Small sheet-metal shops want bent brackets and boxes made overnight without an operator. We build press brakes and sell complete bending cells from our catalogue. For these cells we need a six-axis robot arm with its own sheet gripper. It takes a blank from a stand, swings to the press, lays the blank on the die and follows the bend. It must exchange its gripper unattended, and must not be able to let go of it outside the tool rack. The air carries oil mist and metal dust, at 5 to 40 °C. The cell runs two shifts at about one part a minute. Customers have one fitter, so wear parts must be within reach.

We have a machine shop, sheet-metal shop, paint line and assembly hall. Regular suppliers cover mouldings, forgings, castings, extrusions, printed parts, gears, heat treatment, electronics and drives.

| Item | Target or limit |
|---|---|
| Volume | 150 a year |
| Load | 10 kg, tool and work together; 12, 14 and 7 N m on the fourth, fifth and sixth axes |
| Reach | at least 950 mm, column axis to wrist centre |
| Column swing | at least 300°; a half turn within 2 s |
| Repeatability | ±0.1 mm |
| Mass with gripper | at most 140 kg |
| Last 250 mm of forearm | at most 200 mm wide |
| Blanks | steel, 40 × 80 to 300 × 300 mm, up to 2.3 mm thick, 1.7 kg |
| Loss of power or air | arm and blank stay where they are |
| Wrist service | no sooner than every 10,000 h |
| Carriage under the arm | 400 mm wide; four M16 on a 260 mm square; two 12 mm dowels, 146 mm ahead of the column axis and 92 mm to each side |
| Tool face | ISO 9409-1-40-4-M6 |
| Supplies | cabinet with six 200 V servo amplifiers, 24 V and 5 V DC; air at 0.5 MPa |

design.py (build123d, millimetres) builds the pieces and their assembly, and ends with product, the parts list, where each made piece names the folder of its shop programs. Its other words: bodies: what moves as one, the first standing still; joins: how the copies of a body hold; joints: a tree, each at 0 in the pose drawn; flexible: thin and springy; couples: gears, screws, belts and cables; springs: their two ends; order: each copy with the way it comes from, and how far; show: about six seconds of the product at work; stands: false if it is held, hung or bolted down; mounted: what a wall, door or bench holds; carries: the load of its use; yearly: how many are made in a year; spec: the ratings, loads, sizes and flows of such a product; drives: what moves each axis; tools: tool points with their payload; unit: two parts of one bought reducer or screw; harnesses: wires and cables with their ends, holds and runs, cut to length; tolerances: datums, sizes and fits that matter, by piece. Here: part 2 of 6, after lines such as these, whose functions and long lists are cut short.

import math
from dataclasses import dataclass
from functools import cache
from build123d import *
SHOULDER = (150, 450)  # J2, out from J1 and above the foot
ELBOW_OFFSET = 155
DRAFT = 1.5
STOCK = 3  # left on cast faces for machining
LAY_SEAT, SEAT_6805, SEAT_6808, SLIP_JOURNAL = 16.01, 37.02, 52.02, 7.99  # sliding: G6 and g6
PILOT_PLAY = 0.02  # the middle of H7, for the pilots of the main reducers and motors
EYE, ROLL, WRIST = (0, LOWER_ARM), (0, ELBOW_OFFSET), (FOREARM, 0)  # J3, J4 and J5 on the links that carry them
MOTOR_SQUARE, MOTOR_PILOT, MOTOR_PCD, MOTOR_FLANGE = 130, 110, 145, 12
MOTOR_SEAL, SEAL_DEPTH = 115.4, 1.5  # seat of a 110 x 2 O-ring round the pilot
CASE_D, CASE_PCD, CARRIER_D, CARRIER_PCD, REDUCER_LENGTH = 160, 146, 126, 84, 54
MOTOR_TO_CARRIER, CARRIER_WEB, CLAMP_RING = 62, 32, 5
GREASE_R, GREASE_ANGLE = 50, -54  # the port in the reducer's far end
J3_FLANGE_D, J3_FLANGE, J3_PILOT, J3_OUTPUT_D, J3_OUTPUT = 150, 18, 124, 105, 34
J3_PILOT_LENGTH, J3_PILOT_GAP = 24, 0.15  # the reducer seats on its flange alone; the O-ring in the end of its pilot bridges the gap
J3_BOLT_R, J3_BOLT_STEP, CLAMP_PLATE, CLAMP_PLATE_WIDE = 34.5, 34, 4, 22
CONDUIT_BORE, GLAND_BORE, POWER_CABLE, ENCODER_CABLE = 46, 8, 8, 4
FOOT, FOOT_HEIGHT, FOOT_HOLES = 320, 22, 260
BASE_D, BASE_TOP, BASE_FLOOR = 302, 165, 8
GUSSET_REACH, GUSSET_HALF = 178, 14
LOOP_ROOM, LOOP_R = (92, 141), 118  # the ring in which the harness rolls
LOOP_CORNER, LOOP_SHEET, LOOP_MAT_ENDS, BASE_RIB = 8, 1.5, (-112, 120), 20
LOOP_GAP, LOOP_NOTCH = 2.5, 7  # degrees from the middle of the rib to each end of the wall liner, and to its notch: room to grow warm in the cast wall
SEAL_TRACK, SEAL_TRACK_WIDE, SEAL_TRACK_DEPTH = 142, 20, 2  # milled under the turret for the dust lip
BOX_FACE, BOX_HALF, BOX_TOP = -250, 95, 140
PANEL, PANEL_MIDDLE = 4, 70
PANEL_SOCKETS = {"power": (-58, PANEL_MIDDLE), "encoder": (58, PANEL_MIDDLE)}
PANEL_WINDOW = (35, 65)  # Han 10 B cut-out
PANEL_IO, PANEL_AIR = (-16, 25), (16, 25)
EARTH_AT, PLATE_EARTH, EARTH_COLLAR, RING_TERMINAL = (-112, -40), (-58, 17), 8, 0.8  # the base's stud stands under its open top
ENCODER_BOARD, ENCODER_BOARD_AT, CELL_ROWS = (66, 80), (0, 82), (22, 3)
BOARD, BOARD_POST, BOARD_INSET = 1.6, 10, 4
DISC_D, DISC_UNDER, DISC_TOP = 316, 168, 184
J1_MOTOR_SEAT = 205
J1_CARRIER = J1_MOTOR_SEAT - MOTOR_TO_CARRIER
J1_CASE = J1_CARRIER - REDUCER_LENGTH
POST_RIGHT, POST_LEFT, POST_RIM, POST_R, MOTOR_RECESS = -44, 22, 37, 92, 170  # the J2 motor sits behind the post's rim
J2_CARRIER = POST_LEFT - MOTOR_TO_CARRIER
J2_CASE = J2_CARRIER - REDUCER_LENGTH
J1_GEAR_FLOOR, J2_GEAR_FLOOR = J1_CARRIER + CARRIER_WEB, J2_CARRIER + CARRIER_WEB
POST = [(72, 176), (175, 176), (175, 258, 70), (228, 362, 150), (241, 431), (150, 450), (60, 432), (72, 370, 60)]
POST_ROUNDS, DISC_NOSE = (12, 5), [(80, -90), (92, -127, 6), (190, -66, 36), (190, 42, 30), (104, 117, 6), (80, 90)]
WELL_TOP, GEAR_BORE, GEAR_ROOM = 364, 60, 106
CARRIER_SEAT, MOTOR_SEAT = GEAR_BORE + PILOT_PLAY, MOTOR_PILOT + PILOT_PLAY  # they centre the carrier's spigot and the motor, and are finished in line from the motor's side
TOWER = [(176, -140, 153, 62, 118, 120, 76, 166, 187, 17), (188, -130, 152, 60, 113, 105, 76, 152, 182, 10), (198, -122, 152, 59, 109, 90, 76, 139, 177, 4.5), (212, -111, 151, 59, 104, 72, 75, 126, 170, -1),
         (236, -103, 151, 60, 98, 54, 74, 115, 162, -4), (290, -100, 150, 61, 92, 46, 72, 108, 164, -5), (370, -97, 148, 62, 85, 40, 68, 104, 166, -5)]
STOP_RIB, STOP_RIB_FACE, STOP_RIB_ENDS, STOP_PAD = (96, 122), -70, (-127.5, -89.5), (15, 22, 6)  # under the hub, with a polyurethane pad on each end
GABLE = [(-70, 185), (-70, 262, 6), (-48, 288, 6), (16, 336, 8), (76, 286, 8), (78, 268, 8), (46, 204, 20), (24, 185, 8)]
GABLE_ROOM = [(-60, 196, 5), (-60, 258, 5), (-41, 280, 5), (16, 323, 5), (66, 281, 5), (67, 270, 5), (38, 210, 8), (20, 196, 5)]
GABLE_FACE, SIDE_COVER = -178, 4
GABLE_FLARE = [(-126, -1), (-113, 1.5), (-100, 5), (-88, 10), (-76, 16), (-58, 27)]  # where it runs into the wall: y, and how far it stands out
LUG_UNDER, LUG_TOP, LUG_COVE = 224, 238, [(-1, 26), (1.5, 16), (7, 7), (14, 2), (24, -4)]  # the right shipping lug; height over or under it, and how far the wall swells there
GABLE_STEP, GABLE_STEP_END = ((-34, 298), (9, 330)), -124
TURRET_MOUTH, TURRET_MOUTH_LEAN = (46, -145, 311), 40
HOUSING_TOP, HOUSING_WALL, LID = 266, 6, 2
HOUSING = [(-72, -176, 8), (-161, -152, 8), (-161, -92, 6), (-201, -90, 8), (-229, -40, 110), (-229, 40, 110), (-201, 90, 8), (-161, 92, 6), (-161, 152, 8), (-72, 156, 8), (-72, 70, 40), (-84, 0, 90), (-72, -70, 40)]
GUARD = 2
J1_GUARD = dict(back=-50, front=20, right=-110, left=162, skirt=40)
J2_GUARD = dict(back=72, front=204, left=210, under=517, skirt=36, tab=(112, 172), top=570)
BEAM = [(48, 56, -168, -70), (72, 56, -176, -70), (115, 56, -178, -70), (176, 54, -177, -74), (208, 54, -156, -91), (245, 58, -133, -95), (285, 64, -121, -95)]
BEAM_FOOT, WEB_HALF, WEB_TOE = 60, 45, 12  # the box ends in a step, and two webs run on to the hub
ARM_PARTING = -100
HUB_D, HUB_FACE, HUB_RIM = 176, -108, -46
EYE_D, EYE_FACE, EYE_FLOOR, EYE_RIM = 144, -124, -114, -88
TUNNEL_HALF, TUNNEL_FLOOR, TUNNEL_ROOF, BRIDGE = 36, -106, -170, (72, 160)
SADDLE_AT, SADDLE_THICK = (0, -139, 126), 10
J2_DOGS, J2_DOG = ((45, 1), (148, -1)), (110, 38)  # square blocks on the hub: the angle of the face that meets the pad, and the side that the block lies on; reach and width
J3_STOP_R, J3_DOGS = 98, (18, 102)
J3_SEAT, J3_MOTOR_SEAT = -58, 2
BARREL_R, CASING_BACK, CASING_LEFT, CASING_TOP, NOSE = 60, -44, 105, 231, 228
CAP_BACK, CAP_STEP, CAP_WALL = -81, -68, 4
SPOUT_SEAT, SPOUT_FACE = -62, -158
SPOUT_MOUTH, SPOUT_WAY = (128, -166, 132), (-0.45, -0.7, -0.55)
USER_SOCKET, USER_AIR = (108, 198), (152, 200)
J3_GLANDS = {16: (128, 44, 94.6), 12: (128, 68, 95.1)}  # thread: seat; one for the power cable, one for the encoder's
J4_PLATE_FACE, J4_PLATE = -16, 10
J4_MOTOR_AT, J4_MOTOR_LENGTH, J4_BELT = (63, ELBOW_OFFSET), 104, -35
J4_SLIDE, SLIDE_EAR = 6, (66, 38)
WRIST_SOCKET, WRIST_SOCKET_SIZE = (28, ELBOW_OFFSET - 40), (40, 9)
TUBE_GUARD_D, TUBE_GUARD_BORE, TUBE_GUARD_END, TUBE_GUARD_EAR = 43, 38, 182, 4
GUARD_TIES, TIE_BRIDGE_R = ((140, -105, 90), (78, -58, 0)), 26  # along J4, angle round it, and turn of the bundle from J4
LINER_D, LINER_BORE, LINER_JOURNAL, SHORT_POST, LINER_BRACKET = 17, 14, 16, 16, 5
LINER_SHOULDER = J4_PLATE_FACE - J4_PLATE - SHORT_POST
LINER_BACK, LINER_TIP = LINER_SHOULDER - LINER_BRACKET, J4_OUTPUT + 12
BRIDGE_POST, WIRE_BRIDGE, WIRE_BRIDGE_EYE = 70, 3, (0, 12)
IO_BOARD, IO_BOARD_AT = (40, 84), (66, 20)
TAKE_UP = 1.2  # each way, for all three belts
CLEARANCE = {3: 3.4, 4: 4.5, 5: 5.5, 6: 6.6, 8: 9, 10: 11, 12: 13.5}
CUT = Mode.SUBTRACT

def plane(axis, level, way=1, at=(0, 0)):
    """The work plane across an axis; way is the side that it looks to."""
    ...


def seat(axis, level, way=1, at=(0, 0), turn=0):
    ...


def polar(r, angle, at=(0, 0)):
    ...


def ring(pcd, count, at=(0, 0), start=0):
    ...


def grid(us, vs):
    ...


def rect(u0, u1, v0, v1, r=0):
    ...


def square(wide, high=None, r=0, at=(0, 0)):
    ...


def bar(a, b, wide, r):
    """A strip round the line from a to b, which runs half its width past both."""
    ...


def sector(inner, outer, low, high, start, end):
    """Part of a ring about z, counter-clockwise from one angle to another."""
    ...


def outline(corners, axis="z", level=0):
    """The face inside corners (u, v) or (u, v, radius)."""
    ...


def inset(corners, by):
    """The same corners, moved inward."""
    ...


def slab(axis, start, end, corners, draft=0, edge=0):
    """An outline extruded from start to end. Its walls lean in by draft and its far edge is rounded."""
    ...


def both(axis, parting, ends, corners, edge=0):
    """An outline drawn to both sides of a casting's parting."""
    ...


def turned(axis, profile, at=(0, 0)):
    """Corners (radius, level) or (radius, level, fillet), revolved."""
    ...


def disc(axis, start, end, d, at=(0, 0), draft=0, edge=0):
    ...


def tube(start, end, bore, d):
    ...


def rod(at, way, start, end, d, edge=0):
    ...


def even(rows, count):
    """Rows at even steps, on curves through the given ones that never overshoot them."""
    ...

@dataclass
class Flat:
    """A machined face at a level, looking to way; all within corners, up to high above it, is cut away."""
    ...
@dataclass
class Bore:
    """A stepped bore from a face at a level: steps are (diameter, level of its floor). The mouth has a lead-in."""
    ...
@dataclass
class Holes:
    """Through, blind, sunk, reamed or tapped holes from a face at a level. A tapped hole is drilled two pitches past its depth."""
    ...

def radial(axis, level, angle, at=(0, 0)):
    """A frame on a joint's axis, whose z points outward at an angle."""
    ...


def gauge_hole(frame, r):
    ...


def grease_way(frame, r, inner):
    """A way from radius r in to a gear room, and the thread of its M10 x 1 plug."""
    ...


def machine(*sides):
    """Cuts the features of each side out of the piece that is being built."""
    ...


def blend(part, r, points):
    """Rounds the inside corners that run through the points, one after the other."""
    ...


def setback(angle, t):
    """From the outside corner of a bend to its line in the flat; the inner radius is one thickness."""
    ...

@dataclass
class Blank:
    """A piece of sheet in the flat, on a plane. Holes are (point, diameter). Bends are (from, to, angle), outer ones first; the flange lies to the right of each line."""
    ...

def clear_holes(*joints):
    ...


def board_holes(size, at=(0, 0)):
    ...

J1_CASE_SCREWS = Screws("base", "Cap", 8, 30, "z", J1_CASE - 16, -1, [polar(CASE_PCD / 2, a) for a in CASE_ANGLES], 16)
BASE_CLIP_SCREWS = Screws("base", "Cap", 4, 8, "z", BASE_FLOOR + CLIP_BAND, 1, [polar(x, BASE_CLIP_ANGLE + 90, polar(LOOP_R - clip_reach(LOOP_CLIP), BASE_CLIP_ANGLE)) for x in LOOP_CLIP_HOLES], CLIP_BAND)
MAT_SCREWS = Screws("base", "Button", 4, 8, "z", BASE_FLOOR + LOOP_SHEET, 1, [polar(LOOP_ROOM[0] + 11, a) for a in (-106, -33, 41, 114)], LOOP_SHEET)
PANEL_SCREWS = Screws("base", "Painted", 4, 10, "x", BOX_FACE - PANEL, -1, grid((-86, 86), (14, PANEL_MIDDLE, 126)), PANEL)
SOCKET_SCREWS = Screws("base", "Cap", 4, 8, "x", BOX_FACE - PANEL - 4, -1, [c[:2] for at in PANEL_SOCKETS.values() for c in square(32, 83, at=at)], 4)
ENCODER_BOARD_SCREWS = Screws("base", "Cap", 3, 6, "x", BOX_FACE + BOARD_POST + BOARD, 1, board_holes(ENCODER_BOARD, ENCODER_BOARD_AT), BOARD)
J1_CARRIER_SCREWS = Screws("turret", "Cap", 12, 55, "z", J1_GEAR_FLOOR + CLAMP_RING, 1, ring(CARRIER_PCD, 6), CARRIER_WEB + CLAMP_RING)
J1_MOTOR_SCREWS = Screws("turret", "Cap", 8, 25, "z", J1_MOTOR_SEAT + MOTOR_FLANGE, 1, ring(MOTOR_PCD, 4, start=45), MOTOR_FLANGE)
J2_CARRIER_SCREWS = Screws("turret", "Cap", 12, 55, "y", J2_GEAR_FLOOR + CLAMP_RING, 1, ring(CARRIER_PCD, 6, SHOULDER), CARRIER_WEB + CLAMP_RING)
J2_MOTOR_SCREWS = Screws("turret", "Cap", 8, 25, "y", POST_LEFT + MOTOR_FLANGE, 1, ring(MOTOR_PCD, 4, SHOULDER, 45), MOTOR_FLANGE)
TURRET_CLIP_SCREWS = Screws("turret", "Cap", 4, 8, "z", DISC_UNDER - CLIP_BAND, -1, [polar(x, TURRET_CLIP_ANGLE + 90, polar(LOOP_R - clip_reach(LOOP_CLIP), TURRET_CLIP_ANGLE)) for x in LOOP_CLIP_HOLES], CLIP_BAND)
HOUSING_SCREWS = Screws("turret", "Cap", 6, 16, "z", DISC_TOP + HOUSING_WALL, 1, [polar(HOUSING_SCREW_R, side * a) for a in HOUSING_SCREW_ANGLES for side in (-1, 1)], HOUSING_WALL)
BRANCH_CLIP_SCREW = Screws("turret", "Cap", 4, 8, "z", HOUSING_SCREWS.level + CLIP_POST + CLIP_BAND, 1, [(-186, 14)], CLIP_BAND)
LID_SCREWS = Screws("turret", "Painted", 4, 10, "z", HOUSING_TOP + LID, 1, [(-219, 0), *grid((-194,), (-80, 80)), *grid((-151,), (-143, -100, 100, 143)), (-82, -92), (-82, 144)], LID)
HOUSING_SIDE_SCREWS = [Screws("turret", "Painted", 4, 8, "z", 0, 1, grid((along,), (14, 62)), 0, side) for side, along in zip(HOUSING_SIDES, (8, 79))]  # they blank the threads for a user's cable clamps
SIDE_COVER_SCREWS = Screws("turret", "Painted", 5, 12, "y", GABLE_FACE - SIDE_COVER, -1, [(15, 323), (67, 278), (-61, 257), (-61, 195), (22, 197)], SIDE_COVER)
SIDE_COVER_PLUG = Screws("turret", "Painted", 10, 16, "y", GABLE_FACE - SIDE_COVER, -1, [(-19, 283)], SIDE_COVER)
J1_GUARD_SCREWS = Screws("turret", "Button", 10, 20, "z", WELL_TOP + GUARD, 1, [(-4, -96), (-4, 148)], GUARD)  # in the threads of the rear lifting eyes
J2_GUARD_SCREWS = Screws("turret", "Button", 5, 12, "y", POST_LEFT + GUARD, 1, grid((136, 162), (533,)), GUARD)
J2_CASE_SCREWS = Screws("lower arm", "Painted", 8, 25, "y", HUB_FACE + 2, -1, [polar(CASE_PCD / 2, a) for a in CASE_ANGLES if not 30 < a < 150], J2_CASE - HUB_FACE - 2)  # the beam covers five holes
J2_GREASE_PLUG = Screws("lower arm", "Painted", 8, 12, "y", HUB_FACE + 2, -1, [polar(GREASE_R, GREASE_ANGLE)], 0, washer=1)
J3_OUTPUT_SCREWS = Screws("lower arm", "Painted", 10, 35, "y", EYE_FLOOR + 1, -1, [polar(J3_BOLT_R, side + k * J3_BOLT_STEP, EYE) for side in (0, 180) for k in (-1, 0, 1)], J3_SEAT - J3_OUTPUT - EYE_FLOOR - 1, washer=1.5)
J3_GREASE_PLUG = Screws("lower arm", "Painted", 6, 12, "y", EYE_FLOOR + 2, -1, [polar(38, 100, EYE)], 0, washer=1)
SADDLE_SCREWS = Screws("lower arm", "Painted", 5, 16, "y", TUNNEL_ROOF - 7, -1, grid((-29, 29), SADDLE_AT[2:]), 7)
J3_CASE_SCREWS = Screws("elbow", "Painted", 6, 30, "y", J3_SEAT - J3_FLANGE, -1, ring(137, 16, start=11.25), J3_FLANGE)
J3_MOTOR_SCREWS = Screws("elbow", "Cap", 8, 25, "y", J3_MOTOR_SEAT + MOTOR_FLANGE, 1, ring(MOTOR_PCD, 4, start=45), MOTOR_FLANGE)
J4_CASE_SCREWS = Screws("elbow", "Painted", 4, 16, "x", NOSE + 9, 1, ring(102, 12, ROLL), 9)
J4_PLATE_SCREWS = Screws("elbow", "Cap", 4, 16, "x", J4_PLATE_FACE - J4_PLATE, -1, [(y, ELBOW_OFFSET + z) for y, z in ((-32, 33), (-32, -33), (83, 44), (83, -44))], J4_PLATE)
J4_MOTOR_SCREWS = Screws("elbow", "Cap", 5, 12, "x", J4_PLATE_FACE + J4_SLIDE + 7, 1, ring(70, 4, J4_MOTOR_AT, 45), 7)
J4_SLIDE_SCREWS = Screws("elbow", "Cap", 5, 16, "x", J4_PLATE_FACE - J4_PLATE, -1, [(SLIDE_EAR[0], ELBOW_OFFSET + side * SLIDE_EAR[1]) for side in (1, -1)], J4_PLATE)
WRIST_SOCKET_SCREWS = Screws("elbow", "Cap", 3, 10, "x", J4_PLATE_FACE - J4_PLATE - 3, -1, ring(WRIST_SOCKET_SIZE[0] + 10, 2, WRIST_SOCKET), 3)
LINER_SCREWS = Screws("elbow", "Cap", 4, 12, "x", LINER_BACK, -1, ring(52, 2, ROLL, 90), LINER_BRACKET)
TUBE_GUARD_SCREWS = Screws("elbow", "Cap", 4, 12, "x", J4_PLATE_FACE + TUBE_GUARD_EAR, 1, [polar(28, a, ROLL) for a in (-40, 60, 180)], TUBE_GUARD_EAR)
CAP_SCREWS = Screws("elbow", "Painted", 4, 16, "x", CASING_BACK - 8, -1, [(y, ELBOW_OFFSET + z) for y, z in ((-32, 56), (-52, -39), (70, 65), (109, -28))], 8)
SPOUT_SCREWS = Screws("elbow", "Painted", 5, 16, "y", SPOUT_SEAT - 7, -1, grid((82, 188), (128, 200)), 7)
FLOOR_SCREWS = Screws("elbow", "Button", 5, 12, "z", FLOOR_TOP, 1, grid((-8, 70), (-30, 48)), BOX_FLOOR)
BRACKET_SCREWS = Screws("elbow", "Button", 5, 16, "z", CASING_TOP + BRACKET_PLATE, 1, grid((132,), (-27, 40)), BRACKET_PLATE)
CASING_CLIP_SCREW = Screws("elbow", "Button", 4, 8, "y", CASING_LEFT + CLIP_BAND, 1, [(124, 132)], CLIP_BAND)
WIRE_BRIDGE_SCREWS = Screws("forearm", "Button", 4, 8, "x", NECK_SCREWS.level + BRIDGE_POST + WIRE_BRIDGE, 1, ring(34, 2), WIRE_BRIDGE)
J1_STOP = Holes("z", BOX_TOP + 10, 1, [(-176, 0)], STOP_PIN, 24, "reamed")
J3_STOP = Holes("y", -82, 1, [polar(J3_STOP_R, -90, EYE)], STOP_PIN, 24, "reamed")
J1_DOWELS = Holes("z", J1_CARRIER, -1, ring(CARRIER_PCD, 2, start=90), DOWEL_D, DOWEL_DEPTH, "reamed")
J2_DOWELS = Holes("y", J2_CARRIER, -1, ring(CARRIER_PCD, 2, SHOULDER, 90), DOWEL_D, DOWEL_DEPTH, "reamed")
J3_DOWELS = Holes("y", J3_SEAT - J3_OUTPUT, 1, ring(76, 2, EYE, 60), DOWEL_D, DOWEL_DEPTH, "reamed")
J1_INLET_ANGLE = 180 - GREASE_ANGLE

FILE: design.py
J1_INLET = grease_way(radial("z", J1_CASE - 9, J1_INLET_ANGLE), BASE_D / 2 - 1, GREASE_R - 10)
J1_OUTLET = grease_way(radial("z", 192, 90), 155, GEAR_ROOM / 2 - 2)
J2_OUTLET = grease_way(radial("y", 4, 150, SHOULDER), POST_R + 1, GEAR_ROOM / 2 - 2)
J3_OUTLET = grease_way(radial("y", -18, -90), 81, MOTOR_PILOT / 2 - 2)


# ---------------------------------------------------------------- base

WEB_CLAMPS, FOOT_CLAMPS = Holes("z", J1_CASE_SCREWS.level - 2, -1, [polar(CASE_PCD / 2, a) for a in (54, 102, 126, -54, -78, -102)], 8.5, 21.5), Holes("z", 0, -1, grid((-92, 92), (-146, 146)), 9, FOOT_HEIGHT)  # hold the casting on the mill; outside the seal
BASE_UNDER = [
    Flat("z", 0, -1, rect(BOX_FACE - 12, GUSSET_REACH + 12, -FOOT / 2 - 12, FOOT / 2 + 12), 12),
    Holes("z", 0, -1, [c[:2] for c in square(FOOT_HOLES)], 18, FOOT_HEIGHT),  # M16 anchors
    Holes("z", 0, -1, [(146, -92), (146, 92)], 12, FOOT_HEIGHT, "reamed"),  # 12 H7 for the carriage's dowels
    J1_CASE_SCREWS.sunk(STOCK), J1_CASE_SCREWS.clear(), FOOT_CLAMPS,
    Holes("z", 0, -1, BASE_CLIP_SCREWS.points + MAT_SCREWS.points, 4, BASE_FLOOR + 2, "tapped"), Holes("z", 0, -1, [EARTH_AT], 5, BASE_FLOOR + 2, "tapped")]
BASE_ABOVE = [
    Flat("z", BASE_TOP, 1, square(BASE_D + 8, r=BASE_D / 2 + 4)),
    Bore("z", J1_CASE + 14, 1, (0, 0), [(CASE_D + PILOT_PLAY, J1_CASE)], 1),
    Holes("z", FOOT_HEIGHT, 1, [c[:2] for c in square(FOOT_HOLES)], 32, 2, "sunk"),
    J1_STOP]
BASE_BEHIND = [Flat("x", BOX_FACE, -1, rect(-BOX_HALF - 4, BOX_HALF + 4, -6, BOX_TOP + 4), 12), PANEL_SCREWS.tapped()]
BASE_JIG = [*J1_INLET, Holes("z", J1_CASE, 1, [polar(GREASE_R, J1_INLET_ANGLE)], 6, 9, "blind"), gauge_hole(radial("z", BASE_TOP - 9, 90), BASE_D / 2 - 2.5)]


@cache
def base_body():
    with BuildPart() as body:
        add(slab("z", -STOCK, FOOT_HEIGHT, square(FOOT, r=16), DRAFT, 3))
        add(turned("z", [(0, 0), (BASE_D / 2 + 4, 0), (BASE_D / 2 + 4, FOOT_HEIGHT), (BASE_D / 2, FOOT_HEIGHT, 4), (BASE_D / 2 - 4, BASE_TOP + STOCK), (0, BASE_TOP + STOCK)]))
        add(slab("z", -STOCK, BOX_TOP, rect(BOX_FACE - 5.5, -100, -BOX_HALF - 2, BOX_HALF + 2, 8), DRAFT, 4))  # connector box
        fillet(body.edges(Select.NEW), 4)
        add(disc("z", BOX_TOP - 4, J1_STOP.level, 40, J1_STOP.points[0], 5))
        fillet(body.edges(Select.NEW), 4)
        loft([outline(rect(LOOP_ROOM[0], reach, -half, half, 4), "z", z) for z, reach, half in ((-STOCK, GUSSET_REACH, GUSSET_HALF), (BOX_TOP, FOOT / 2 - 2, GUSSET_HALF - 4))])  # gusset
        fillet(body.edges(Select.NEW), 2.5)
    return body.solid()


@cache
def base_rooms():
    inner, outer = LOOP_ROOM
    with BuildPart() as room:
        add(turned("z", [(0, J1_CASE + STOCK), (CASE_D / 2 - STOCK, J1_CASE + STOCK), (CASE_D / 2 - STOCK, J1_CASE + 14), (inner, J1_CASE + 14, 4), (inner, BASE_FLOOR, 4), (outer, BASE_FLOOR, LOOP_CORNER), (outer, BASE_TOP + 10), (0, BASE_TOP + 10)]))
        add(slab("x", BOX_FACE - 14, -102, rect(-80, 80, BASE_FLOOR, 126, 8)))
        add(slab("z", 0, J1_CASE + 2, bar(polar(inner, J1_INLET_ANGLE), polar(outer, J1_INLET_ANGLE), BASE_RIB, 2), edge=1), mode=CUT)  # rib for the grease way, where the harness never rolls
    return [room.solid(), disc("z", -STOCK, J1_CASE_SCREWS.level - 2, 168, edge=3)]


def make_base():
    with BuildPart() as base:
        add(base_body())
        add(base_rooms(), mode=CUT)
        machine([WEB_CLAMPS], BASE_UNDER, BASE_ABOVE, BASE_BEHIND, BASE_JIG)
    return base.part


# The J1 loop rolls on polypropylene, not on the iron. The liner springs out against the wall, and its ends stand on the rib: from and to which angle, and its lower edge there
LOOP_LINER = [(J1_INLET_ANGLE + start, J1_INLET_ANGLE + end, low) for start, end, low in (
    (LOOP_GAP, LOOP_NOTCH, J1_CASE + 2), (LOOP_NOTCH, 269, BASE_FLOOR + LOOP_CORNER), (269, 343, 126), (343, 360 - LOOP_NOTCH, BASE_FLOOR + LOOP_CORNER), (360 - LOOP_NOTCH, 360 - LOOP_GAP, J1_CASE + 2))]
LOOP_MAT = (LOOP_ROOM[0] + 5, LOOP_ROOM[1] - LOOP_CORNER)


def make_loop_liner():
    with BuildPart() as liner:
        add([sector(LOOP_ROOM[1] - LOOP_SHEET, LOOP_ROOM[1], low, BASE_TOP, start, end) for start, end, low in LOOP_LINER])
    return liner.part


def arc(r, start, end, count=3):
    """Corners whose rounding is one arc about the origin."""
    step = (end - start) / count
    return [polar(r, start), *((*polar(r / math.cos(math.radians(step / 2)), start + step * (k + 0.5)), r) for k in range(count)), polar(r, end)]


LOOP_MAT_BLANK = Blank(plane("z", BASE_FLOOR), LOOP_SHEET, arc(LOOP_MAT[1], *LOOP_MAT_ENDS) + arc(LOOP_MAT[0], *LOOP_MAT_ENDS[::-1]), clear_holes(MAT_SCREWS))


def make_loop_mat():
    with BuildPart() as mat:
        add(LOOP_MAT_BLANK.folded())
    return mat.part


CONNECTOR_PLATE = Blank(plane("x", BOX_FACE - PANEL), PANEL, rect(-92, 92, 4, BOX_TOP - 4, 5), clear_holes(PANEL_SCREWS) + [(PANEL_IO, 16.3), (PANEL_AIR, 12.3)], [square(*PANEL_WINDOW, 2, at) for at in PANEL_SOCKETS.values()])
CONNECTOR_PLATE_HOLES = [SOCKET_SCREWS.tapped(), Holes("x", BOX_FACE, 1, ENCODER_BOARD_SCREWS.points, 3, PANEL + 1, "tapped"), Holes("x", BOX_FACE, 1, [PLATE_EARTH], 5, PANEL + 2, "tapped")]


def make_connector_plate():
    with BuildPart() as plate:
        add(CONNECTOR_PLATE.folded())
        machine(CONNECTOR_PLATE_HOLES)
    return plate.part


def make_board(size, pegs=()):
    with BuildPart() as board:
        with BuildSketch():
            Rectangle(*size)
            for at in [*board_holes(size), *pegs]:
                with Locations(at):
                    Circle(1.3 if at in pegs else 1.6, mode=CUT)
        extrude(amount=BOARD)
    return board.part


def make_encoder_board():
    return make_board(ENCODER_BOARD, [(side * 23.25, y - side * 6) for y in CELL_ROWS for side in (1, -1)])  # pegs of two AA holders


def make_valve_board():
    return make_board(IO_BOARD)


# ---------------------------------------------------------------- turret

CABLE_SLOT = rect(-138, -97, -26, 36, 16)
TURRET_WAY = (math.sin(math.radians(TURRET_MOUTH_LEAN)), 0, math.cos(math.radians(TURRET_MOUTH_LEAN)))
TURRET_UNDER = [
    Flat("z", J1_CARRIER - 4, -1, square(160, r=80)),
    Bore("z", J1_CARRIER - 4, -1, (0, 0), [(CARRIER_D + 1, J1_CARRIER)]), Bore("z", J1_CARRIER, -1, (0, 0), [(CARRIER_SEAT, J1_GEAR_FLOOR + STOCK + 1)]),
    Flat("z", DISC_TOP + 4, -1, rect(-180, 3 - DISC_D / 2, -50, 50, 11), 24),  # where the gate was
    J1_CARRIER_SCREWS.clear_from_seat(), J1_DOWELS, TURRET_CLIP_SCREWS.tapped()]
TURRET_ABOVE = [Flat("z", WELL_TOP, 1, rect(-40, 30, -120, 172, 11)), J1_GUARD_SCREWS.tapped()]

TURRET_WELL = [
    Flat("z", DISC_TOP, 1, rect(-175, -71.5, -178, 178), 2),
    Flat("z", J1_MOTOR_SEAT, 1, rect(-156, 68, -78, 78, 40), STOCK + 1),
    Bore("z", J1_MOTOR_SEAT, 1, (0, 0), [(MOTOR_SEAL, J1_MOTOR_SEAT - SEAL_DEPTH), (MOTOR_SEAT, J1_MOTOR_SEAT - 7), (GEAR_ROOM, J1_GEAR_FLOOR)], 0)]
TURRET_RIGHT = [
    Flat("y", GABLE_FACE, -1, rect(-80, 90, 176, 346)),
    Flat("y", POST_RIGHT, -1, square(166, r=83, at=SHOULDER), STOCK),
    Bore("y", POST_RIGHT, -1, SHOULDER, [(CARRIER_D + 1, J2_CARRIER)]), Bore("y", J2_CARRIER, -1, SHOULDER, [(CARRIER_SEAT, J2_GEAR_FLOOR + STOCK + 1)]),
    J2_DOWELS, SIDE_COVER_SCREWS.tapped()]
TURRET_LEFT = [
    Flat("y", POST_LEFT, 1, square(MOTOR_RECESS, r=MOTOR_RECESS / 2, at=SHOULDER), POST_RIM + 1 - POST_LEFT), Flat("y", POST_LEFT, 1, rect(104, 180, 515, 556, 11), STOCK),
    Bore("y", POST_LEFT, 1, SHOULDER, [(MOTOR_SEAL, POST_LEFT - SEAL_DEPTH), (MOTOR_SEAT, POST_LEFT - 7), (GEAR_ROOM, J2_GEAR_FLOOR)], 0.3),
    J2_CARRIER_SCREWS.clear(), J2_MOTOR_SCREWS.tapped(), J2_GUARD_SCREWS.tapped()]
LIFTING_THREADS = [Holes("z", level, 1, [at], 10, 18, "tapped") for level, at in ((LUG_TOP, (94, -130)), (SHOULDER[1] + POST_R + 1, (SHOULDER[0], -8)))]  # for a shipping bracket, and for the front eye
TURRET_JIG = [*J1_OUTLET, *J2_OUTLET, J1_MOTOR_SCREWS.tapped(), HOUSING_SCREWS.tapped(18), *LIFTING_THREADS,
              gauge_hole(radial("z", DISC_UNDER + 7, 90), DISC_D / 2), gauge_hole(radial("y", -27, 90, SHOULDER), POST_R + 1)]


def tower_section(z, right, left, turn, front, a, b, sweep, tip, flare):
    near, far = POST_RIGHT - flare, POST_RIM + flare / 3 - 2
    return outline([(-76, right), (turn, right, a), (sweep, near - 8, 20 + (z - 176) / 6), (tip, near, 12), (tip, far, 12), (front, far + 6, 12), (front, left, b), (-76, left)], "z", z)


def turret_lug():
    with BuildPart() as lug:
        add(slab("z", LUG_UNDER, LUG_TOP, [(30, -100), (48, -150, 10), (108, -144, 12), (106, -84, 50), (134, -42), (134, -30), (30, -30)], edge=4))
        for level, way in ((LUG_UNDER, -1), (LUG_TOP, 1)):
            loft([outline([(44, -36), (44, -102 - swell), (62 + swell, -102 - swell, 20), (112 + swell / 6, -50 - swell / 6), (112, -36)], "z", level + way * rise) for rise, swell in even(LUG_COVE, 11)])
    return lug.solid()


def gable_flare():
    with BuildPart() as flare:
        loft([outline(inset([(*c, 0)[:3] for c in GABLE], -swell), "y", y) for y, swell in even(GABLE_FLARE, 10)])
        add(slab("y", -130, -60, [(10, 240), (110, 240), (110, 352), (10, 352)]), mode=Mode.INTERSECT)
    return flare.solid()


@cache
def turret_tower():
    """The wall round the J1 motor, which flares into the disc and sweeps into the post. It is cut down behind for the motor, on the left for the J2 cables, and round the hub."""
    with BuildPart() as tower:
        loft([tower_section(*row) for row in even(TOWER, 24)])
        add(slab("y", -170, 170, [(-80, 170), (-70, 170), (-70, 299), (-26, WELL_TOP + 2), (200, WELL_TOP + 2), (200, 400), (-80, 400)]), mode=CUT)
        add([slab("y", 0, 170, [(18, WELL_TOP + 4), (60, 330, 40), (200, 316), (200, 400), (18, 400)]), disc("y", POST_RIGHT + 6, -170, 2 * J2_DOG[0] + 10, SHOULDER)], mode=CUT)
        add([disc("z", WELL_TOP + 2, 312, 26, p, edge=10) for p in J1_GUARD_SCREWS.points])  # bosses of the rear lifting eyes
    return tower.solid()


@cache
def turret_post():
    with BuildPart() as post:
        add([slab("y", POST_RIGHT, POST_RIM, POST), disc("y", POST_RIGHT, POST_RIM, 2 * POST_R + 2, SHOULDER)])
        for side, r in zip((0, -1), POST_ROUNDS):
            fillet([e for e in post.faces().filter_by(Axis.Y).sort_by(Axis.Y)[side].edges() if e.center().Z > 180], r)
        add(slab("x", 40, 260, [(POST_LEFT - 1, 560), (POST_LEFT - 1, 508, 30), (POST_RIM + 1, 470), (POST_RIM + 1, 560)]), mode=CUT)  # the rim runs out under the motor's guard
    return post.solid()


def turret_ridge():
    """The rib that follows the lower arm's hub; its outer side runs out into the post."""
    (inner, outer), (start, end), high = STOP_RIB, STOP_RIB_ENDS, POST_RIGHT - STOP_RIB_FACE
    with BuildPart() as ridge:
        revolve(outline([(inner, -12), (outer + 26, -12), (outer + 26, -1), (outer + 5, 5, 14), (outer, high, 7), (inner, high, 2)], "y"), Axis.Z, end - start)
    return seat("y", POST_RIGHT, -1, SHOULDER, start) * ridge.solid()


@cache
def turret_body():
    with BuildPart() as body:
        add([disc("z", DISC_UNDER, DISC_TOP + 2, DISC_D, draft=DRAFT, edge=6), slab("z", DISC_UNDER, DISC_TOP + 1.5, DISC_NOSE, DRAFT, 5)])
        add(disc("z", DISC_UNDER, J1_CARRIER - 4 - STOCK, 148, draft=DRAFT))
        add([turret_tower(), turret_post()])
        add([disc("y", POST_RIGHT - 2, 0, 160, SHOULDER), disc("y", 0, POST_LEFT + 2, MOTOR_RECESS - 4, SHOULDER), slab("y", 0, POST_LEFT + 2, rect(128, 170, 520, 539, 6))])  # stock on both faces of the head
        add([slab("y", -90, GABLE_FACE - STOCK, GABLE), gable_flare()])
        add([turret_lug(), slab("z", 259, 271, [(60, 4), (166, 4), (182, 126, 12), (50, 126)], edge=4)])  # shipping lugs
        add(slab("z", DISC_UNDER, J1_STOP.level + 2, rect(153, 184, -11, 11, 4), DRAFT, 2))  # J1 stop dog, under the disc's nose
        add([turret_ridge(), slab("y", GABLE_FACE - STOCK, GABLE_STEP_END, bar(*GABLE_STEP, 7, 3), edge=2)])  # and the raised field on the gable's roof
    return body.solid()


@cache
def turret_well():
    """The motor well with its gear room, and the harness slot."""
    return [slab("z", WELL_TOP + 10, J1_MOTOR_SEAT + STOCK, [(-100, -84), (73, -84, 26), (73, 136, 62), (-100, 136)], 1.1), slab("z", DISC_TOP + 4, DISC_UNDER - 1, CABLE_SLOT, 2),
            disc("z", J1_MOTOR_SEAT + 4, J1_GEAR_FLOOR + STOCK, GEAR_ROOM - 4, draft=DRAFT, edge=3)]


@cache
def turret_rooms():
    with BuildPart() as gable:
        add(slab("y", GABLE_FACE - 10, -104, GABLE_ROOM, edge=4))
        add([disc("y", GABLE_FACE - 20, GABLE_FACE + 18, 14, p) for p in SIDE_COVER_SCREWS.points], mode=CUT)
        add(slab("x", -74, -50, rect(-166, -110, 204, 248, 10)))
        add(rod(TURRET_MOUTH, TURRET_WAY, -25, 4, CONDUIT_BORE))
    with BuildPart() as post:
        add([disc("y", POST_LEFT + 4, J2_GEAR_FLOOR + STOCK, GEAR_ROOM - 4, SHOULDER, DRAFT, 3), disc("y", POST_RIM + 4, POST_LEFT + 2, MOTOR_RECESS - 3, SHOULDER, edge=2)])
        add(slab("y", POST_RIM + 10, -24, [(106, 278, 10), (170, 278, 10), (208, 352, 10), (106, 352, 10)], edge=5))
        add(slab("y", POST_RIM + 14, -30, rect(104, 158, 204, 250, 8), edge=5))
        add(slab("x", 140, 186, rect(-35, 3, 215, 247, 4)))  # window in the foot of the post
    return [gable.solid(), *post.solids()]


def make_turret():
    with BuildPart() as turret:
        add(turret_body())
        add(turret_well() + turret_rooms(), mode=CUT)
        add(tube(DISC_UNDER - 1, DISC_UNDER + SEAL_TRACK_DEPTH, 2 * SEAL_TRACK - SEAL_TRACK_WIDE, 2 * SEAL_TRACK + SEAL_TRACK_WIDE), mode=CUT)
        machine(TURRET_UNDER, TURRET_ABOVE, TURRET_WELL, TURRET_RIGHT, TURRET_LEFT, TURRET_JIG)
    return turret.part


CLAMP_RING_BLANK = Blank(plane("z", 0), CLAMP_RING, [(*p, 45) for p in ring(118, 6)], [((0, 0), GEAR_BORE), *((p, 13) for p in J1_CARRIER_SCREWS.points)])


def make_clamp_ring():
    with BuildPart() as clamp:  # spreads the carrier screws' preload over the casting
        add(CLAMP_RING_BLANK.folded())
    return clamp.part


HOUSING_AREA = rect(-235, -66, -182, 162)
HOUSING_UNDER = [Flat("z", DISC_TOP, -1, HOUSING_AREA), HOUSING_SCREWS.clear_from_seat(), Holes("z", DISC_TOP, -1, BRANCH_CLIP_SCREW.points, 4, HOUSING_WALL + 4, "tapped")]
HOUSING_ABOVE = [Flat("z", HOUSING_TOP, 1, HOUSING_AREA), Holes("z", HOUSING_SCREWS.level + STOCK, 1, HOUSING_SCREWS.points + BRANCH_CLIP_SCREW.points, 12, STOCK, "sunk"), LID_SCREWS.tapped()]
HOUSING_JIG = [Holes("z", 0, 1, joint.points, joint.d, 10, "tapped", joint.frame) for joint in HOUSING_SIDE_SCREWS]


@cache
def cable_housing_body():
    top, floor = HOUSING_TOP + 2, DISC_TOP + HOUSING_WALL + 2
    with BuildPart() as body:
        add(slab("z", DISC_TOP - 2, top, HOUSING, 1.1))
        add(slab("z", top, floor, inset(HOUSING, HOUSING_WALL + 0.5), 1.1, 2), mode=CUT)
        add([disc("z", floor - 1, top, 14, p, 1.1) for p in LID_SCREWS.points])
        add([slab("z", top + 1, 204, rect(-90, -60, -166, -108), 2), slab("z", top + 1, 216, rect(-90, -60, 62, 126), 2)], mode=CUT)  # ways to the gabled box and to the motors
        add(slab("z", floor + 1, DISC_TOP - 3, CABLE_SLOT, 2), mode=CUT)
    return body.solid()


def make_cable_housing():
    with BuildPart() as housing:
        add(cable_housing_body())
        machine(HOUSING_UNDER, HOUSING_ABOVE, HOUSING_JIG)
    return housing.part


HOUSING_LID = Blank(plane("z", HOUSING_TOP), LID, inset(HOUSING, 1), clear_holes(LID_SCREWS))
SIDE_COVER_BLANK = Blank(plane("y", GABLE_FACE, -1), SIDE_COVER, GABLE, clear_holes(SIDE_COVER_SCREWS, SIDE_COVER_PLUG))


def make_housing_lid():
    with BuildPart() as lid:
        add(HOUSING_LID.folded())
    return lid.part


def make_side_cover():
    with BuildPart() as cover:
        add(SIDE_COVER_BLANK.folded())
    return cover.part


def j1_guard_blank(back, front, right, left, skirt):
    return Blank(plane("z", WELL_TOP), GUARD, rect(back - skirt, front, right, left, 6), clear_holes(J1_GUARD_SCREWS), bends=[((back, left), (back, right), -42)])


def j2_guard_blank(back, front, left, under, skirt, tab, top):
    fold, root = POST_LEFT + setback(90, GUARD), POST_LEFT + 8
    tip = fold - (top - under - setback(90, GUARD))
    corners = [(tab[0], tip, 3), (tab[1], tip, 3), (tab[1], root, 2), (front + 3, root), (front + skirt, root + 44, 3), (front + skirt, left, 4),
               (back - skirt, left, 4), (back - skirt, root + 44, 3), (back - 3, root), (tab[0], root, 2)]
    holes = [((x, tip + top - z), CLEARANCE[J2_GUARD_SCREWS.d]) for x, z in J2_GUARD_SCREWS.points]
    return Blank(plane("z", under), GUARD, corners, holes, bends=[((back, left), (back, root), -45), ((front, root), (front, left), -45), ((tab[0], fold), (tab[1], fold), 90)])


def make_j1_guard():
    with BuildPart() as guard:
        add(j1_guard_blank(**J1_GUARD).folded())
    return guard.part


def make_j2_guard():
    with BuildPart() as guard:
        add(j2_guard_blank(**J2_GUARD).folded())
    return guard.part


# ---------------------------------------------------------------- lower arm

def clamp_plate_outline(wide, side=0, at=(0, 0)):
    """A bent strip under three of the J3 screws."""
    first, middle, last = [polar(J3_BOLT_R, side + k * J3_BOLT_STEP, at) for k in (-1, 0, 1)]
    outer, inner = [(*polar(J3_BOLT_R + way * wide / 2 / math.cos(math.radians(J3_BOLT_STEP / 2)), side, at), wide / 2) for way in (1, -1)]
    return [*bar(first, middle, wide, wide / 2)[:2], outer, *bar(middle, last, wide, wide / 2)[2:], inner]


HUB_LUGS, EYE_LUGS = [polar(HUB_D / 2 - 3, a) for a in (8, -74, -146)], [polar(EYE_D / 2 - 1, a, EYE) for a in (0, 90, 180)]
ARM_INSIDE = [
    Flat("y", HUB_RIM, 1, rect(-135, 110, -100, 118)),
    Bore("y", HUB_RIM, 1, (0, 0), [(CASE_D + PILOT_PLAY, J2_CASE)], 1),
    Flat("y", EYE_RIM, 1, square(132, r=66, at=EYE), STOCK + 1),
    Bore("y", EYE_RIM, 1, EYE, [(J3_OUTPUT_D + PILOT_PLAY, J3_SEAT - J3_OUTPUT)]),
    J2_CASE_SCREWS.clear_from_seat(), J3_OUTPUT_SCREWS.clear_from_seat(), J3_DOWELS]
ARM_OUTSIDE = [
    J2_CASE_SCREWS.sunk(STOCK), J2_GREASE_PLUG.sunk(STOCK), J2_GREASE_PLUG.tapped(16),
    *(Flat("y", J3_OUTPUT_SCREWS.level + CLAMP_PLATE, -1, clamp_plate_outline(CLAMP_PLATE_WIDE + 0.6, side, EYE)) for side in (0, 180)), J3_GREASE_PLUG.sunk(STOCK), J3_GREASE_PLUG.tapped(23),
    SADDLE_SCREWS.sunk(2, 11), SADDLE_SCREWS.clear(), Holes("y", EYE_FACE, -1, EYE_LUGS, 5, 8, "tapped")]
ARM_JIG = [J3_STOP, Holes("y", -178, -1, grid(range(-20, 21, 10), (BRIDGE[1] - 10,)), 3, 9),  # for cable ties
           gauge_hole(radial("y", -62, 30), HUB_D / 2 - 0.5), gauge_hole(radial("y", -106, 157.5, EYE), EYE_D / 2)]  # J2 is set at -60, the other joints at 0


@cache
def lower_arm_beam():
    """The beam between the hubs, lofted through rounded sections that lean in from the parting."""
    sections = []
    for z, half, outer, inner in even(BEAM, 20):
        out, back = half - (ARM_PARTING - outer) * 0.07, half - (inner - ARM_PARTING) * 0.07
        sections.append(outline([(half, ARM_PARTING), (back, inner, 3), (-back, inner, 3), (-half, ARM_PARTING), (-out, outer, 9), (out, outer, 9)], "z", z))
    with BuildPart() as webs:
        add(slab("y", ARM_PARTING, -172, rect(-WEB_HALF - 1, WEB_HALF + 1, 0, BEAM_FOOT + 14, 4), DRAFT))
        add(slab("x", -60, 60, [(HUB_FACE + 4, -5), (HUB_FACE + 4, WEB_TOE - 3), (-168, BEAM_FOOT + 2), (-168, 90), (-190, 90), (-190, -5)]), mode=CUT)
    with BuildPart() as beam:
        loft(sections)
        add(slab("x", -70, 70, [(ARM_PARTING, 40), (ARM_PARTING, BEAM_FOOT), (-166, BEAM_FOOT + 2, 10), (-182, BEAM_FOOT + 18), (-182, 40)]), mode=CUT)
        add(webs.solid())
    return beam.solid()


def j2_dog(angle, side):
    """Its face lies on a radius of the hub."""
    reach, wide = J2_DOG
    return [(*polar(across, angle + 90 * side, polar(r, angle)), 3) for r, across in ((70, 0), (reach, 0), (reach - 2, wide), (70, wide))]


@cache
def lower_arm_hubs():
    rim = HUB_RIM + STOCK
    with BuildPart() as hubs:
        add([disc("y", ARM_PARTING, HUB_FACE, HUB_D, draft=DRAFT, edge=4), disc("y", ARM_PARTING, rim, HUB_D, draft=1.1)])
        add([disc("y", ARM_PARTING, end, 18, p, DRAFT, 3) for p in HUB_LUGS for end in (HUB_FACE + 0.5, -76)])
        add([slab("y", ARM_PARTING, rim, j2_dog(*dog), 1.1) for dog in J2_DOGS])
        add([disc("y", ARM_PARTING, EYE_FACE, EYE_D, EYE, DRAFT, 4), disc("y", ARM_PARTING, EYE_RIM + STOCK, 126, EYE, DRAFT)])
        add([disc("y", ARM_PARTING, EYE_FACE, 20, p, DRAFT, 3) for p in EYE_LUGS])
        add(disc("y", ARM_PARTING, J3_STOP.level, 42, J3_STOP.points[0], 5))
    return hubs.solids()


@cache
def lower_arm_recesses():
    """What the pattern draws by itself: the reducer's seat and the recess in the eye."""
    return [disc("y", HUB_RIM + STOCK + 1, J2_CASE + STOCK, CASE_D - 4, draft=DRAFT, edge=3),
            turned("y", [(0, -150), (56, -150), (51, EYE_FLOOR, 3), (22, EYE_FLOOR), (20, EYE_FLOOR - 3), (0, EYE_FLOOR - 3)], EYE)]


@cache
def lower_arm_tunnel():
    with BuildPart() as tunnel:
        add(slab("z", -10, 262, rect(-TUNNEL_HALF, TUNNEL_HALF, TUNNEL_ROOF, TUNNEL_FLOOR, 5)))
        add(slab("y", -130, -195, [(-TUNNEL_HALF, -10), (TUNNEL_HALF, -10), (TUNNEL_HALF, BRIDGE[0], 30), (-TUNNEL_HALF, BRIDGE[0], 30)]))
        add(slab("y", -130, -195, [(-TUNNEL_HALF, BRIDGE[1], 24), (TUNNEL_HALF, BRIDGE[1], 24), (TUNNEL_HALF, 262), (-TUNNEL_HALF, 262)]))
        add(lower_arm_hubs(), mode=CUT)
    return tunnel.solid()


@cache
def lower_arm_body():
    with BuildPart() as body:
        add([lower_arm_beam(), *lower_arm_hubs()])
        add(lower_arm_recesses(), mode=CUT)
        blend(body, 4, [(-10, ARM_PARTING, 367), (-20, -94, 207), (88, -89, 4), (16, -89, -86), (-68, -89, -56), *((x, -110, z) for x, z in grid((71, -71), (315, 295))), (-10, -110, 376)])  # bosses and lugs
    return body.solid()


def make_lower_arm():
    with BuildPart() as arm:
        add(lower_arm_body())
        add(lower_arm_tunnel(), mode=CUT)
        machine(ARM_INSIDE, ARM_OUTSIDE, ARM_JIG)
    return arm.part


CLAMP_PLATE_BLANK = Blank(plane("z", 0), CLAMP_PLATE, clamp_plate_outline(CLAMP_PLATE_WIDE), [(polar(J3_BOLT_R, k * J3_BOLT_STEP), 10.5) for k in (-1, 0, 1)])


def make_clamp_plate():
    with BuildPart() as clamp:  # let into the eye on liquid gasket and painted over; 40 kN a screw press the casting with 121 MPa
        add(CLAMP_PLATE_BLANK.folded())
    return clamp.part


SADDLE = Blank(plane("z", SADDLE_AT[2] - SADDLE_THICK / 2), SADDLE_THICK, [(-35, TUNNEL_ROOF, 5), (35, TUNNEL_ROOF, 5), (35, TUNNEL_FLOOR - 2, 28), (-35, TUNNEL_FLOOR - 2, 28)], [(SADDLE_AT[:2], CONDUIT_BORE)])
SADDLE_HOLES = [SADDLE_SCREWS.tapped()]


def make_conduit_saddle():
    with BuildPart() as saddle:
        add(SADDLE.folded())
        machine(SADDLE_HOLES)
    return saddle.part


# ---------------------------------------------------------------- elbow

def barrel_section(r, left, corner):
    """Round about J4 on the right, and drawn out to the left round the J4 motor."""
    return [(-r, ELBOW_OFFSET - r, r), (left, ELBOW_OFFSET - r, corner), (left, ELBOW_OFFSET + r, corner), (-r, ELBOW_OFFSET + r, r)]


SPOUT_FLANGE = rect(74, 196, 112, 222, 10)
CASING_BOSSES = [(-69, 54), (68, 57)]
CASING_RIGHT = [
    Flat("y", SPOUT_SEAT, -1, rect(66, 204, 104, 230, 11), STOCK + 1),
    Flat("y", J3_SEAT, -1, square(160, r=80), 8),
    Bore("y", J3_SEAT, -1, (0, 0), [(J3_PILOT + PILOT_PLAY, J3_SEAT + J3_PILOT_LENGTH + J3_PILOT_GAP), (MOTOR_SEAT, J3_MOTOR_SEAT + STOCK)], 1),  # the reducer's and the motor's pilot are one stepped bore
    J3_CASE_SCREWS.tapped(), SPOUT_SCREWS.tapped(), Holes("y", -64, -1, CASING_BOSSES, 10, 16, "tapped")]
CASING_LEFT_SIDE = [
    Flat("y", J3_MOTOR_SEAT, 1, square(144, r=11), STOCK + 1),
    Bore("y", J3_MOTOR_SEAT, 1, (0, 0), [(MOTOR_SEAL, J3_MOTOR_SEAT - SEAL_DEPTH)], 0.3),
    J3_MOTOR_SCREWS.tapped(), CASING_CLIP_SCREW.tapped(12)]
CASING_FRONT = [
    Flat("x", NOSE, 1, square(132, r=66, at=ROLL)),
    Bore("x", NOSE, 1, ROLL, [(90, NOSE - 34)], 1),
    J4_CASE_SCREWS.tapped()]
CASING_BEHIND = [
    Flat("x", CASING_BACK, -1, rect(-74, 126, 92, 236, 11), STOCK + 1),
    Flat("x", J4_PLATE_FACE, -1, barrel_section(53, 99, 18), 30),
    CAP_SCREWS.tapped(), J4_PLATE_SCREWS.tapped()]
CASING_ABOVE = [Flat("z", CASING_TOP, 1, rect(-30, 154, -50, 68)), FLOOR_SCREWS.tapped(), BRACKET_SCREWS.tapped()]
CASING_JIG = [*(Holes("z", 93, -1, [at], d, 18, "tapped", fine=1.5) for d, at in J3_GLANDS.items()), *J3_OUTLET, gauge_hole(radial("y", -53, 157.5), 77.5), gauge_hole(radial("x", NOSE - 8, 90, ROLL), BARREL_R + 1.5),
              Holes("z", BARREL_R + 1.5, 1, grid((-4, 4), (0,)), 3, 5, "tapped", radial("x", NOSE - 18, 135, ROLL))]


@cache
def elbow_casing_body():
    back, low, high = CASING_BACK - STOCK, ELBOW_OFFSET - BARREL_R - 1, ELBOW_OFFSET + BARREL_R + 1
    with BuildPart() as bulge:  # over the J4 motor
        add(slab("y", 0, CASING_LEFT, rect(-120, 168, low, high, 32), 1.1, 26))
        split(bisect_by=plane("x", back))
    with BuildPart() as body:
        add(turned("x", [(0, back), (BARREL_R, back), (BARREL_R, 198), (BARREL_R + 1.5, 202), (BARREL_R + 1.5, NOSE + STOCK), (0, NOSE + STOCK)], ROLL))
        add(bulge.solid())
        add(slab("y", 0, J3_SEAT + 12, [(-81, -81, 81), (81, -81, 81), (81, 50, 60), (112, 112, 10), (112, 150, 10), (-42, 150, 10), (-42, 91, 2), (-62, 91, 10), (-81, 62, 20)], DRAFT, 5))  # web down to J3
        add([disc("y", 0, J3_SEAT - STOCK, 157, draft=DRAFT), *both("y", 0, (-26, J3_MOTOR_SEAT + STOCK), square(134, r=12))])
        add([disc("y", 0, -64, 26, p, DRAFT, 2) for p in CASING_BOSSES])
        add([slab("y", 0, J3_STOP.level + 2, bar(polar(J3_STOP_R - 5, a), polar(J3_STOP_R, a), 22, 6), 1.1, 2) for a in J3_DOGS])  # J3 stop dogs
        fillet(body.edges(Select.NEW), 4)
        add(slab("y", 0, J3_SEAT + 4, bar(CASING_BOSSES[1], (SPOUT_FLANGE[0][0] + 6, SPOUT_FLANGE[0][1] + 6), 12, 5), 1.1, 3))  # rib from the boss to the spout's seat
        add(slab("y", 0, -50, bar(polar(76, J3_DOGS[0]), polar(J3_STOP_R - 6, J3_DOGS[0]), 18, 5), 1.1))
        add(slab("y", 0, SPOUT_SEAT - STOCK, inset(SPOUT_FLANGE, -1.5), 1.1))
        add([rib for x in (-8, 70, 132) for rib in both("y", 0, (-42, 60), rect(x - 10, x + 10, 190, CASING_TOP + STOCK, 3))])  # seats of the box and the bracket
        add([disc("x", back, CASING_BACK + 16, 15, p, edge=3) for p in CAP_SCREWS.points])
        add(disc("y", J3_SEAT - STOCK - 1, J3_SEAT + J3_PILOT_LENGTH - STOCK, J3_PILOT - 5, draft=2, edge=3), mode=CUT)
        blend(body, 3, [(-55, -45, -55), (74, -60, 161), *((x, 30, 215) for x in (157, 123, 79, 141)), (64, -46, 68), (-39, -25, 210), (-39, 65, 215), (-39, 105, 121)])  # pads, ribs and bosses
        add(slab("y", -40, -BARREL_R - 2, square(52, 40, 7, (22, ELBOW_OFFSET)), 5, 2))  # pad of the rating plate
    return body.solid()

@cache
def elbow_casing_room():
    with BuildPart() as room:
        add(slab("x", CASING_BACK - 8, 146, barrel_section(48, 96, 10), edge=4))
        add(turned("x", [(0, 130), (47, 130), (47, NOSE - 32, 4), (42, NOSE - 32), (42, NOSE + 8), (0, NOSE + 8)], ROLL))
        add(slab("y", SPOUT_SEAT - 8, -18, rect(97, 173, 122, 208, 14), edge=4))
        add([disc("x", CASING_BACK - 10, J4_PLATE_FACE + 16, 13, p, edge=3) for p in J4_PLATE_SCREWS.points], mode=CUT)
    return room.solid()


def make_elbow_casing():
    with BuildPart() as casing:
        add(elbow_casing_body())
        add(elbow_casing_room(), mode=CUT)
        machine(CASING_RIGHT, CASING_LEFT_SIDE, CASING_FRONT, CASING_BEHIND, CASING_ABOVE, CASING_JIG)
    return casing.part


CAP_INSIDE = [Flat("x", CASING_BACK, 1, rect(-68, 122, 88, 232)), CAP_SCREWS.clear_from_seat()]
CAP_OUTSIDE = [CAP_SCREWS.sunk(STOCK)]


@cache
def rear_cap_body():
    rim = CASING_BACK + 2
    with BuildPart() as body:
        add(disc("x", rim, CAP_BACK, 2 * BARREL_R, ROLL, 4, 12))
        add(slab("x", rim, CAP_STEP, barrel_section(BARREL_R - 1, CASING_LEFT - 1, 27), 5, 9))  # over the belt
        fillet(body.edges(Select.NEW), 4)
        add([disc("x", rim, CAP_SCREWS.level - 2, 15, p, 2) for p in CAP_SCREWS.points])
    return body.solid()


@cache
def rear_cap_room():
    rim = CASING_BACK + 3
    with BuildPart() as room:
        add(disc("x", rim, CAP_BACK + CAP_WALL, 2 * (BARREL_R - CAP_WALL - 1), ROLL, 4, 8))
        add(slab("x", rim, CAP_STEP + CAP_WALL, barrel_section(BARREL_R - CAP_WALL - 2, CASING_LEFT - CAP_WALL - 2, 22), 5, 5))
    return room.solid()


def make_rear_cap():
    with BuildPart() as cap:
        add(rear_cap_body())
        add(rear_cap_room(), mode=CUT)
        machine(CAP_INSIDE, CAP_OUTSIDE)
    return cap.part


SPOUT_INSIDE = [Flat("y", SPOUT_SEAT, 1, inset(SPOUT_FLANGE, -4)), SPOUT_SCREWS.clear_from_seat()]
SPOUT_OUTSIDE = [SPOUT_SCREWS.sunk(STOCK), Holes("y", SPOUT_FACE, -1, [USER_SOCKET], 16, 9, "tapped"), Holes("y", SPOUT_FACE, -1, [USER_AIR], 12, 9, "tapped")]


@cache
def spout_body():
    with BuildPart() as body:
        add(slab("y", SPOUT_SEAT + 2, SPOUT_SEAT - 9, SPOUT_FLANGE, DRAFT, 2))
        add(slab("y", SPOUT_SEAT, SPOUT_FACE, rect(89, 181, 115, 220, 16), DRAFT, 6))
        fillet(body.edges(Select.NEW), 3)
        add(rod(SPOUT_MOUTH, SPOUT_WAY, -44, 8, CONDUIT_BORE + 10, 2))
        fillet(body.edges(Select.NEW), 4)
    return body.solid()


@cache
def spout_room():
    with BuildPart() as room:
        add(slab("y", SPOUT_SEAT + 6, SPOUT_FACE + 5, rect(94, 176, 120, 215, 11), DRAFT, 3))
        add(rod(SPOUT_MOUTH, SPOUT_WAY, -40, 16, CONDUIT_BORE))
    return room.solid()


def make_spout():
    with BuildPart() as spout:
        add(spout_body())
        add(spout_room(), mode=CUT)
        machine(SPOUT_INSIDE, SPOUT_OUTSIDE)
    return spout.part


J4_PLATE_OUTLINE = barrel_section(52.95, 98.95, 18)
J4_PLATE_FRONT = [
    Bore("x", J4_PLATE_FACE, 1, ROLL, [(TUBE_GUARD_D + 0.3, J4_PLATE_FACE - 1)], 0), Bore("x", J4_PLATE_FACE - 1, 1, ROLL, [(SEAT_6805, J4_PLATE_FACE - J4_PLATE - 1)], 0.7),
    Bore("x", J4_PLATE_FACE, 1, J4_MOTOR_AT, [(48, J4_PLATE_FACE - J4_PLATE - 1)]),
    Flat("x", J4_PLATE_FACE - J4_PLATE - 0.5, 1, square(WRIST_SOCKET_SIZE[0] + 2, WRIST_SOCKET_SIZE[1] + 2, 2.6, WRIST_SOCKET), J4_PLATE + 1),
    J4_PLATE_SCREWS.clear_from_seat(),
    *(Holes("x", J4_PLATE_FACE, 1, s.points, s.d, J4_PLATE + 2, "tapped") for s in (WRIST_SOCKET_SCREWS, LINER_SCREWS, TUBE_GUARD_SCREWS))]
J4_PLATE_BEHIND = J4_SLIDE_SCREWS.slots(TAKE_UP)
SLIDE_HALF = [(J4_MOTOR_AT[0] + 30, 31, 3), (SLIDE_EAR[0] + 7, 31, 2), (SLIDE_EAR[0] + 7, SLIDE_EAR[1] + 7, 5), (SLIDE_EAR[0] - 7, SLIDE_EAR[1] + 7, 5), (SLIDE_EAR[0] - 7, 31, 2), (J4_MOTOR_AT[0] - 32, 31, 3)]
J4_SLIDE_BLANK = Blank(plane("x", J4_PLATE_FACE), J4_SLIDE, [(y, ELBOW_OFFSET + side * z, r) for side in (1, -1) for y, z, r in SLIDE_HALF[::side]], [(J4_MOTOR_AT, 50.3)])  # 60 servo flange
J4_SLIDE_HOLES = [s.tapped(J4_SLIDE + 2) for s in (J4_MOTOR_SCREWS, J4_SLIDE_SCREWS)]


def make_j4_motor_plate():
    with BuildPart() as plate:
        add(slab("x", J4_PLATE_FACE - J4_PLATE, J4_PLATE_FACE, J4_PLATE_OUTLINE))
        machine(J4_PLATE_FRONT, J4_PLATE_BEHIND)
    return plate.part


def make_j4_motor_slide():
    with BuildPart() as slide:
        add(J4_SLIDE_BLANK.folded())
        machine(J4_SLIDE_HOLES)
    return slide.part


TIE_BRIDGES = [radial("x", x, angle, ROLL) * Rot(0, 0, turn) for x, angle, turn in GUARD_TIES]


def make_tube_guard():
    """It stands still round the drive tube, leads the tube's bearing to its seat, and carries the ties of the arm harness."""
    inner, outer = TUBE_GUARD_BORE / 2, TUBE_GUARD_D / 2
    with BuildPart() as guard:
        add(disc("x", J4_PLATE_FACE - 0.8, TUBE_GUARD_END, TUBE_GUARD_D, ROLL, edge=0.6))
        add([slab("x", J4_PLATE_FACE, TUBE_GUARD_SCREWS.level, bar(ROLL, at, 11, 5)) for at in TUBE_GUARD_SCREWS.points])
        for place in TIE_BRIDGES:
            add(place * slab("z", inner - 1, TIE_BRIDGE_R, square(14, 5, 1), edge=0.8))
            add(place * slab("z", outer + 0.3, TIE_BRIDGE_R - 2, square(6)), mode=CUT)
        machine([Bore("x", TUBE_GUARD_END, 1, ROLL, [(TUBE_GUARD_BORE, J4_PLATE_FACE - 1)], 1), TUBE_GUARD_SCREWS.clear()])
    return guard.part


# The wrist's wires are gripped in the liner's rear end, which stands still, and in the wire bridge, which turns; between them they lie loose and straight
LINER_BRACKET_BLANK = Blank(plane("x", LINER_BACK), LINER_BRACKET, square(26, 66, 8, ROLL), clear_holes(LINER_SCREWS))
LINER_BRACKET_SEAT = [Holes("x", LINER_SHOULDER, 1, [ROLL], LINER_JOURNAL, LINER_BRACKET + 1, "reamed")]
WIRE_BRIDGE_BLANK = Blank(plane("x", WIRE_BRIDGE_SCREWS.level - WIRE_BRIDGE), WIRE_BRIDGE, [(-24, -7, 4), (24, -7, 4), (24, 7, 4), (8, 24, 6), (-8, 24, 6), (-24, 7, 4)], clear_holes(WIRE_BRIDGE_SCREWS) + [(WIRE_BRIDGE_EYE, LINER_BORE)])


def make_liner_bracket():
    with BuildPart() as bracket:
        add(LINER_BRACKET_BLANK.folded())
        machine(LINER_BRACKET_SEAT)
    return bracket.part


def make_wire_bridge():
    with BuildPart() as bridge:
        add(WIRE_BRIDGE_BLANK.folded())
    return bridge.part


# Turned pieces: outside and inside profiles (radius, level), both from the low end to the high end
TUBE_BACK = J4_BELT - 5
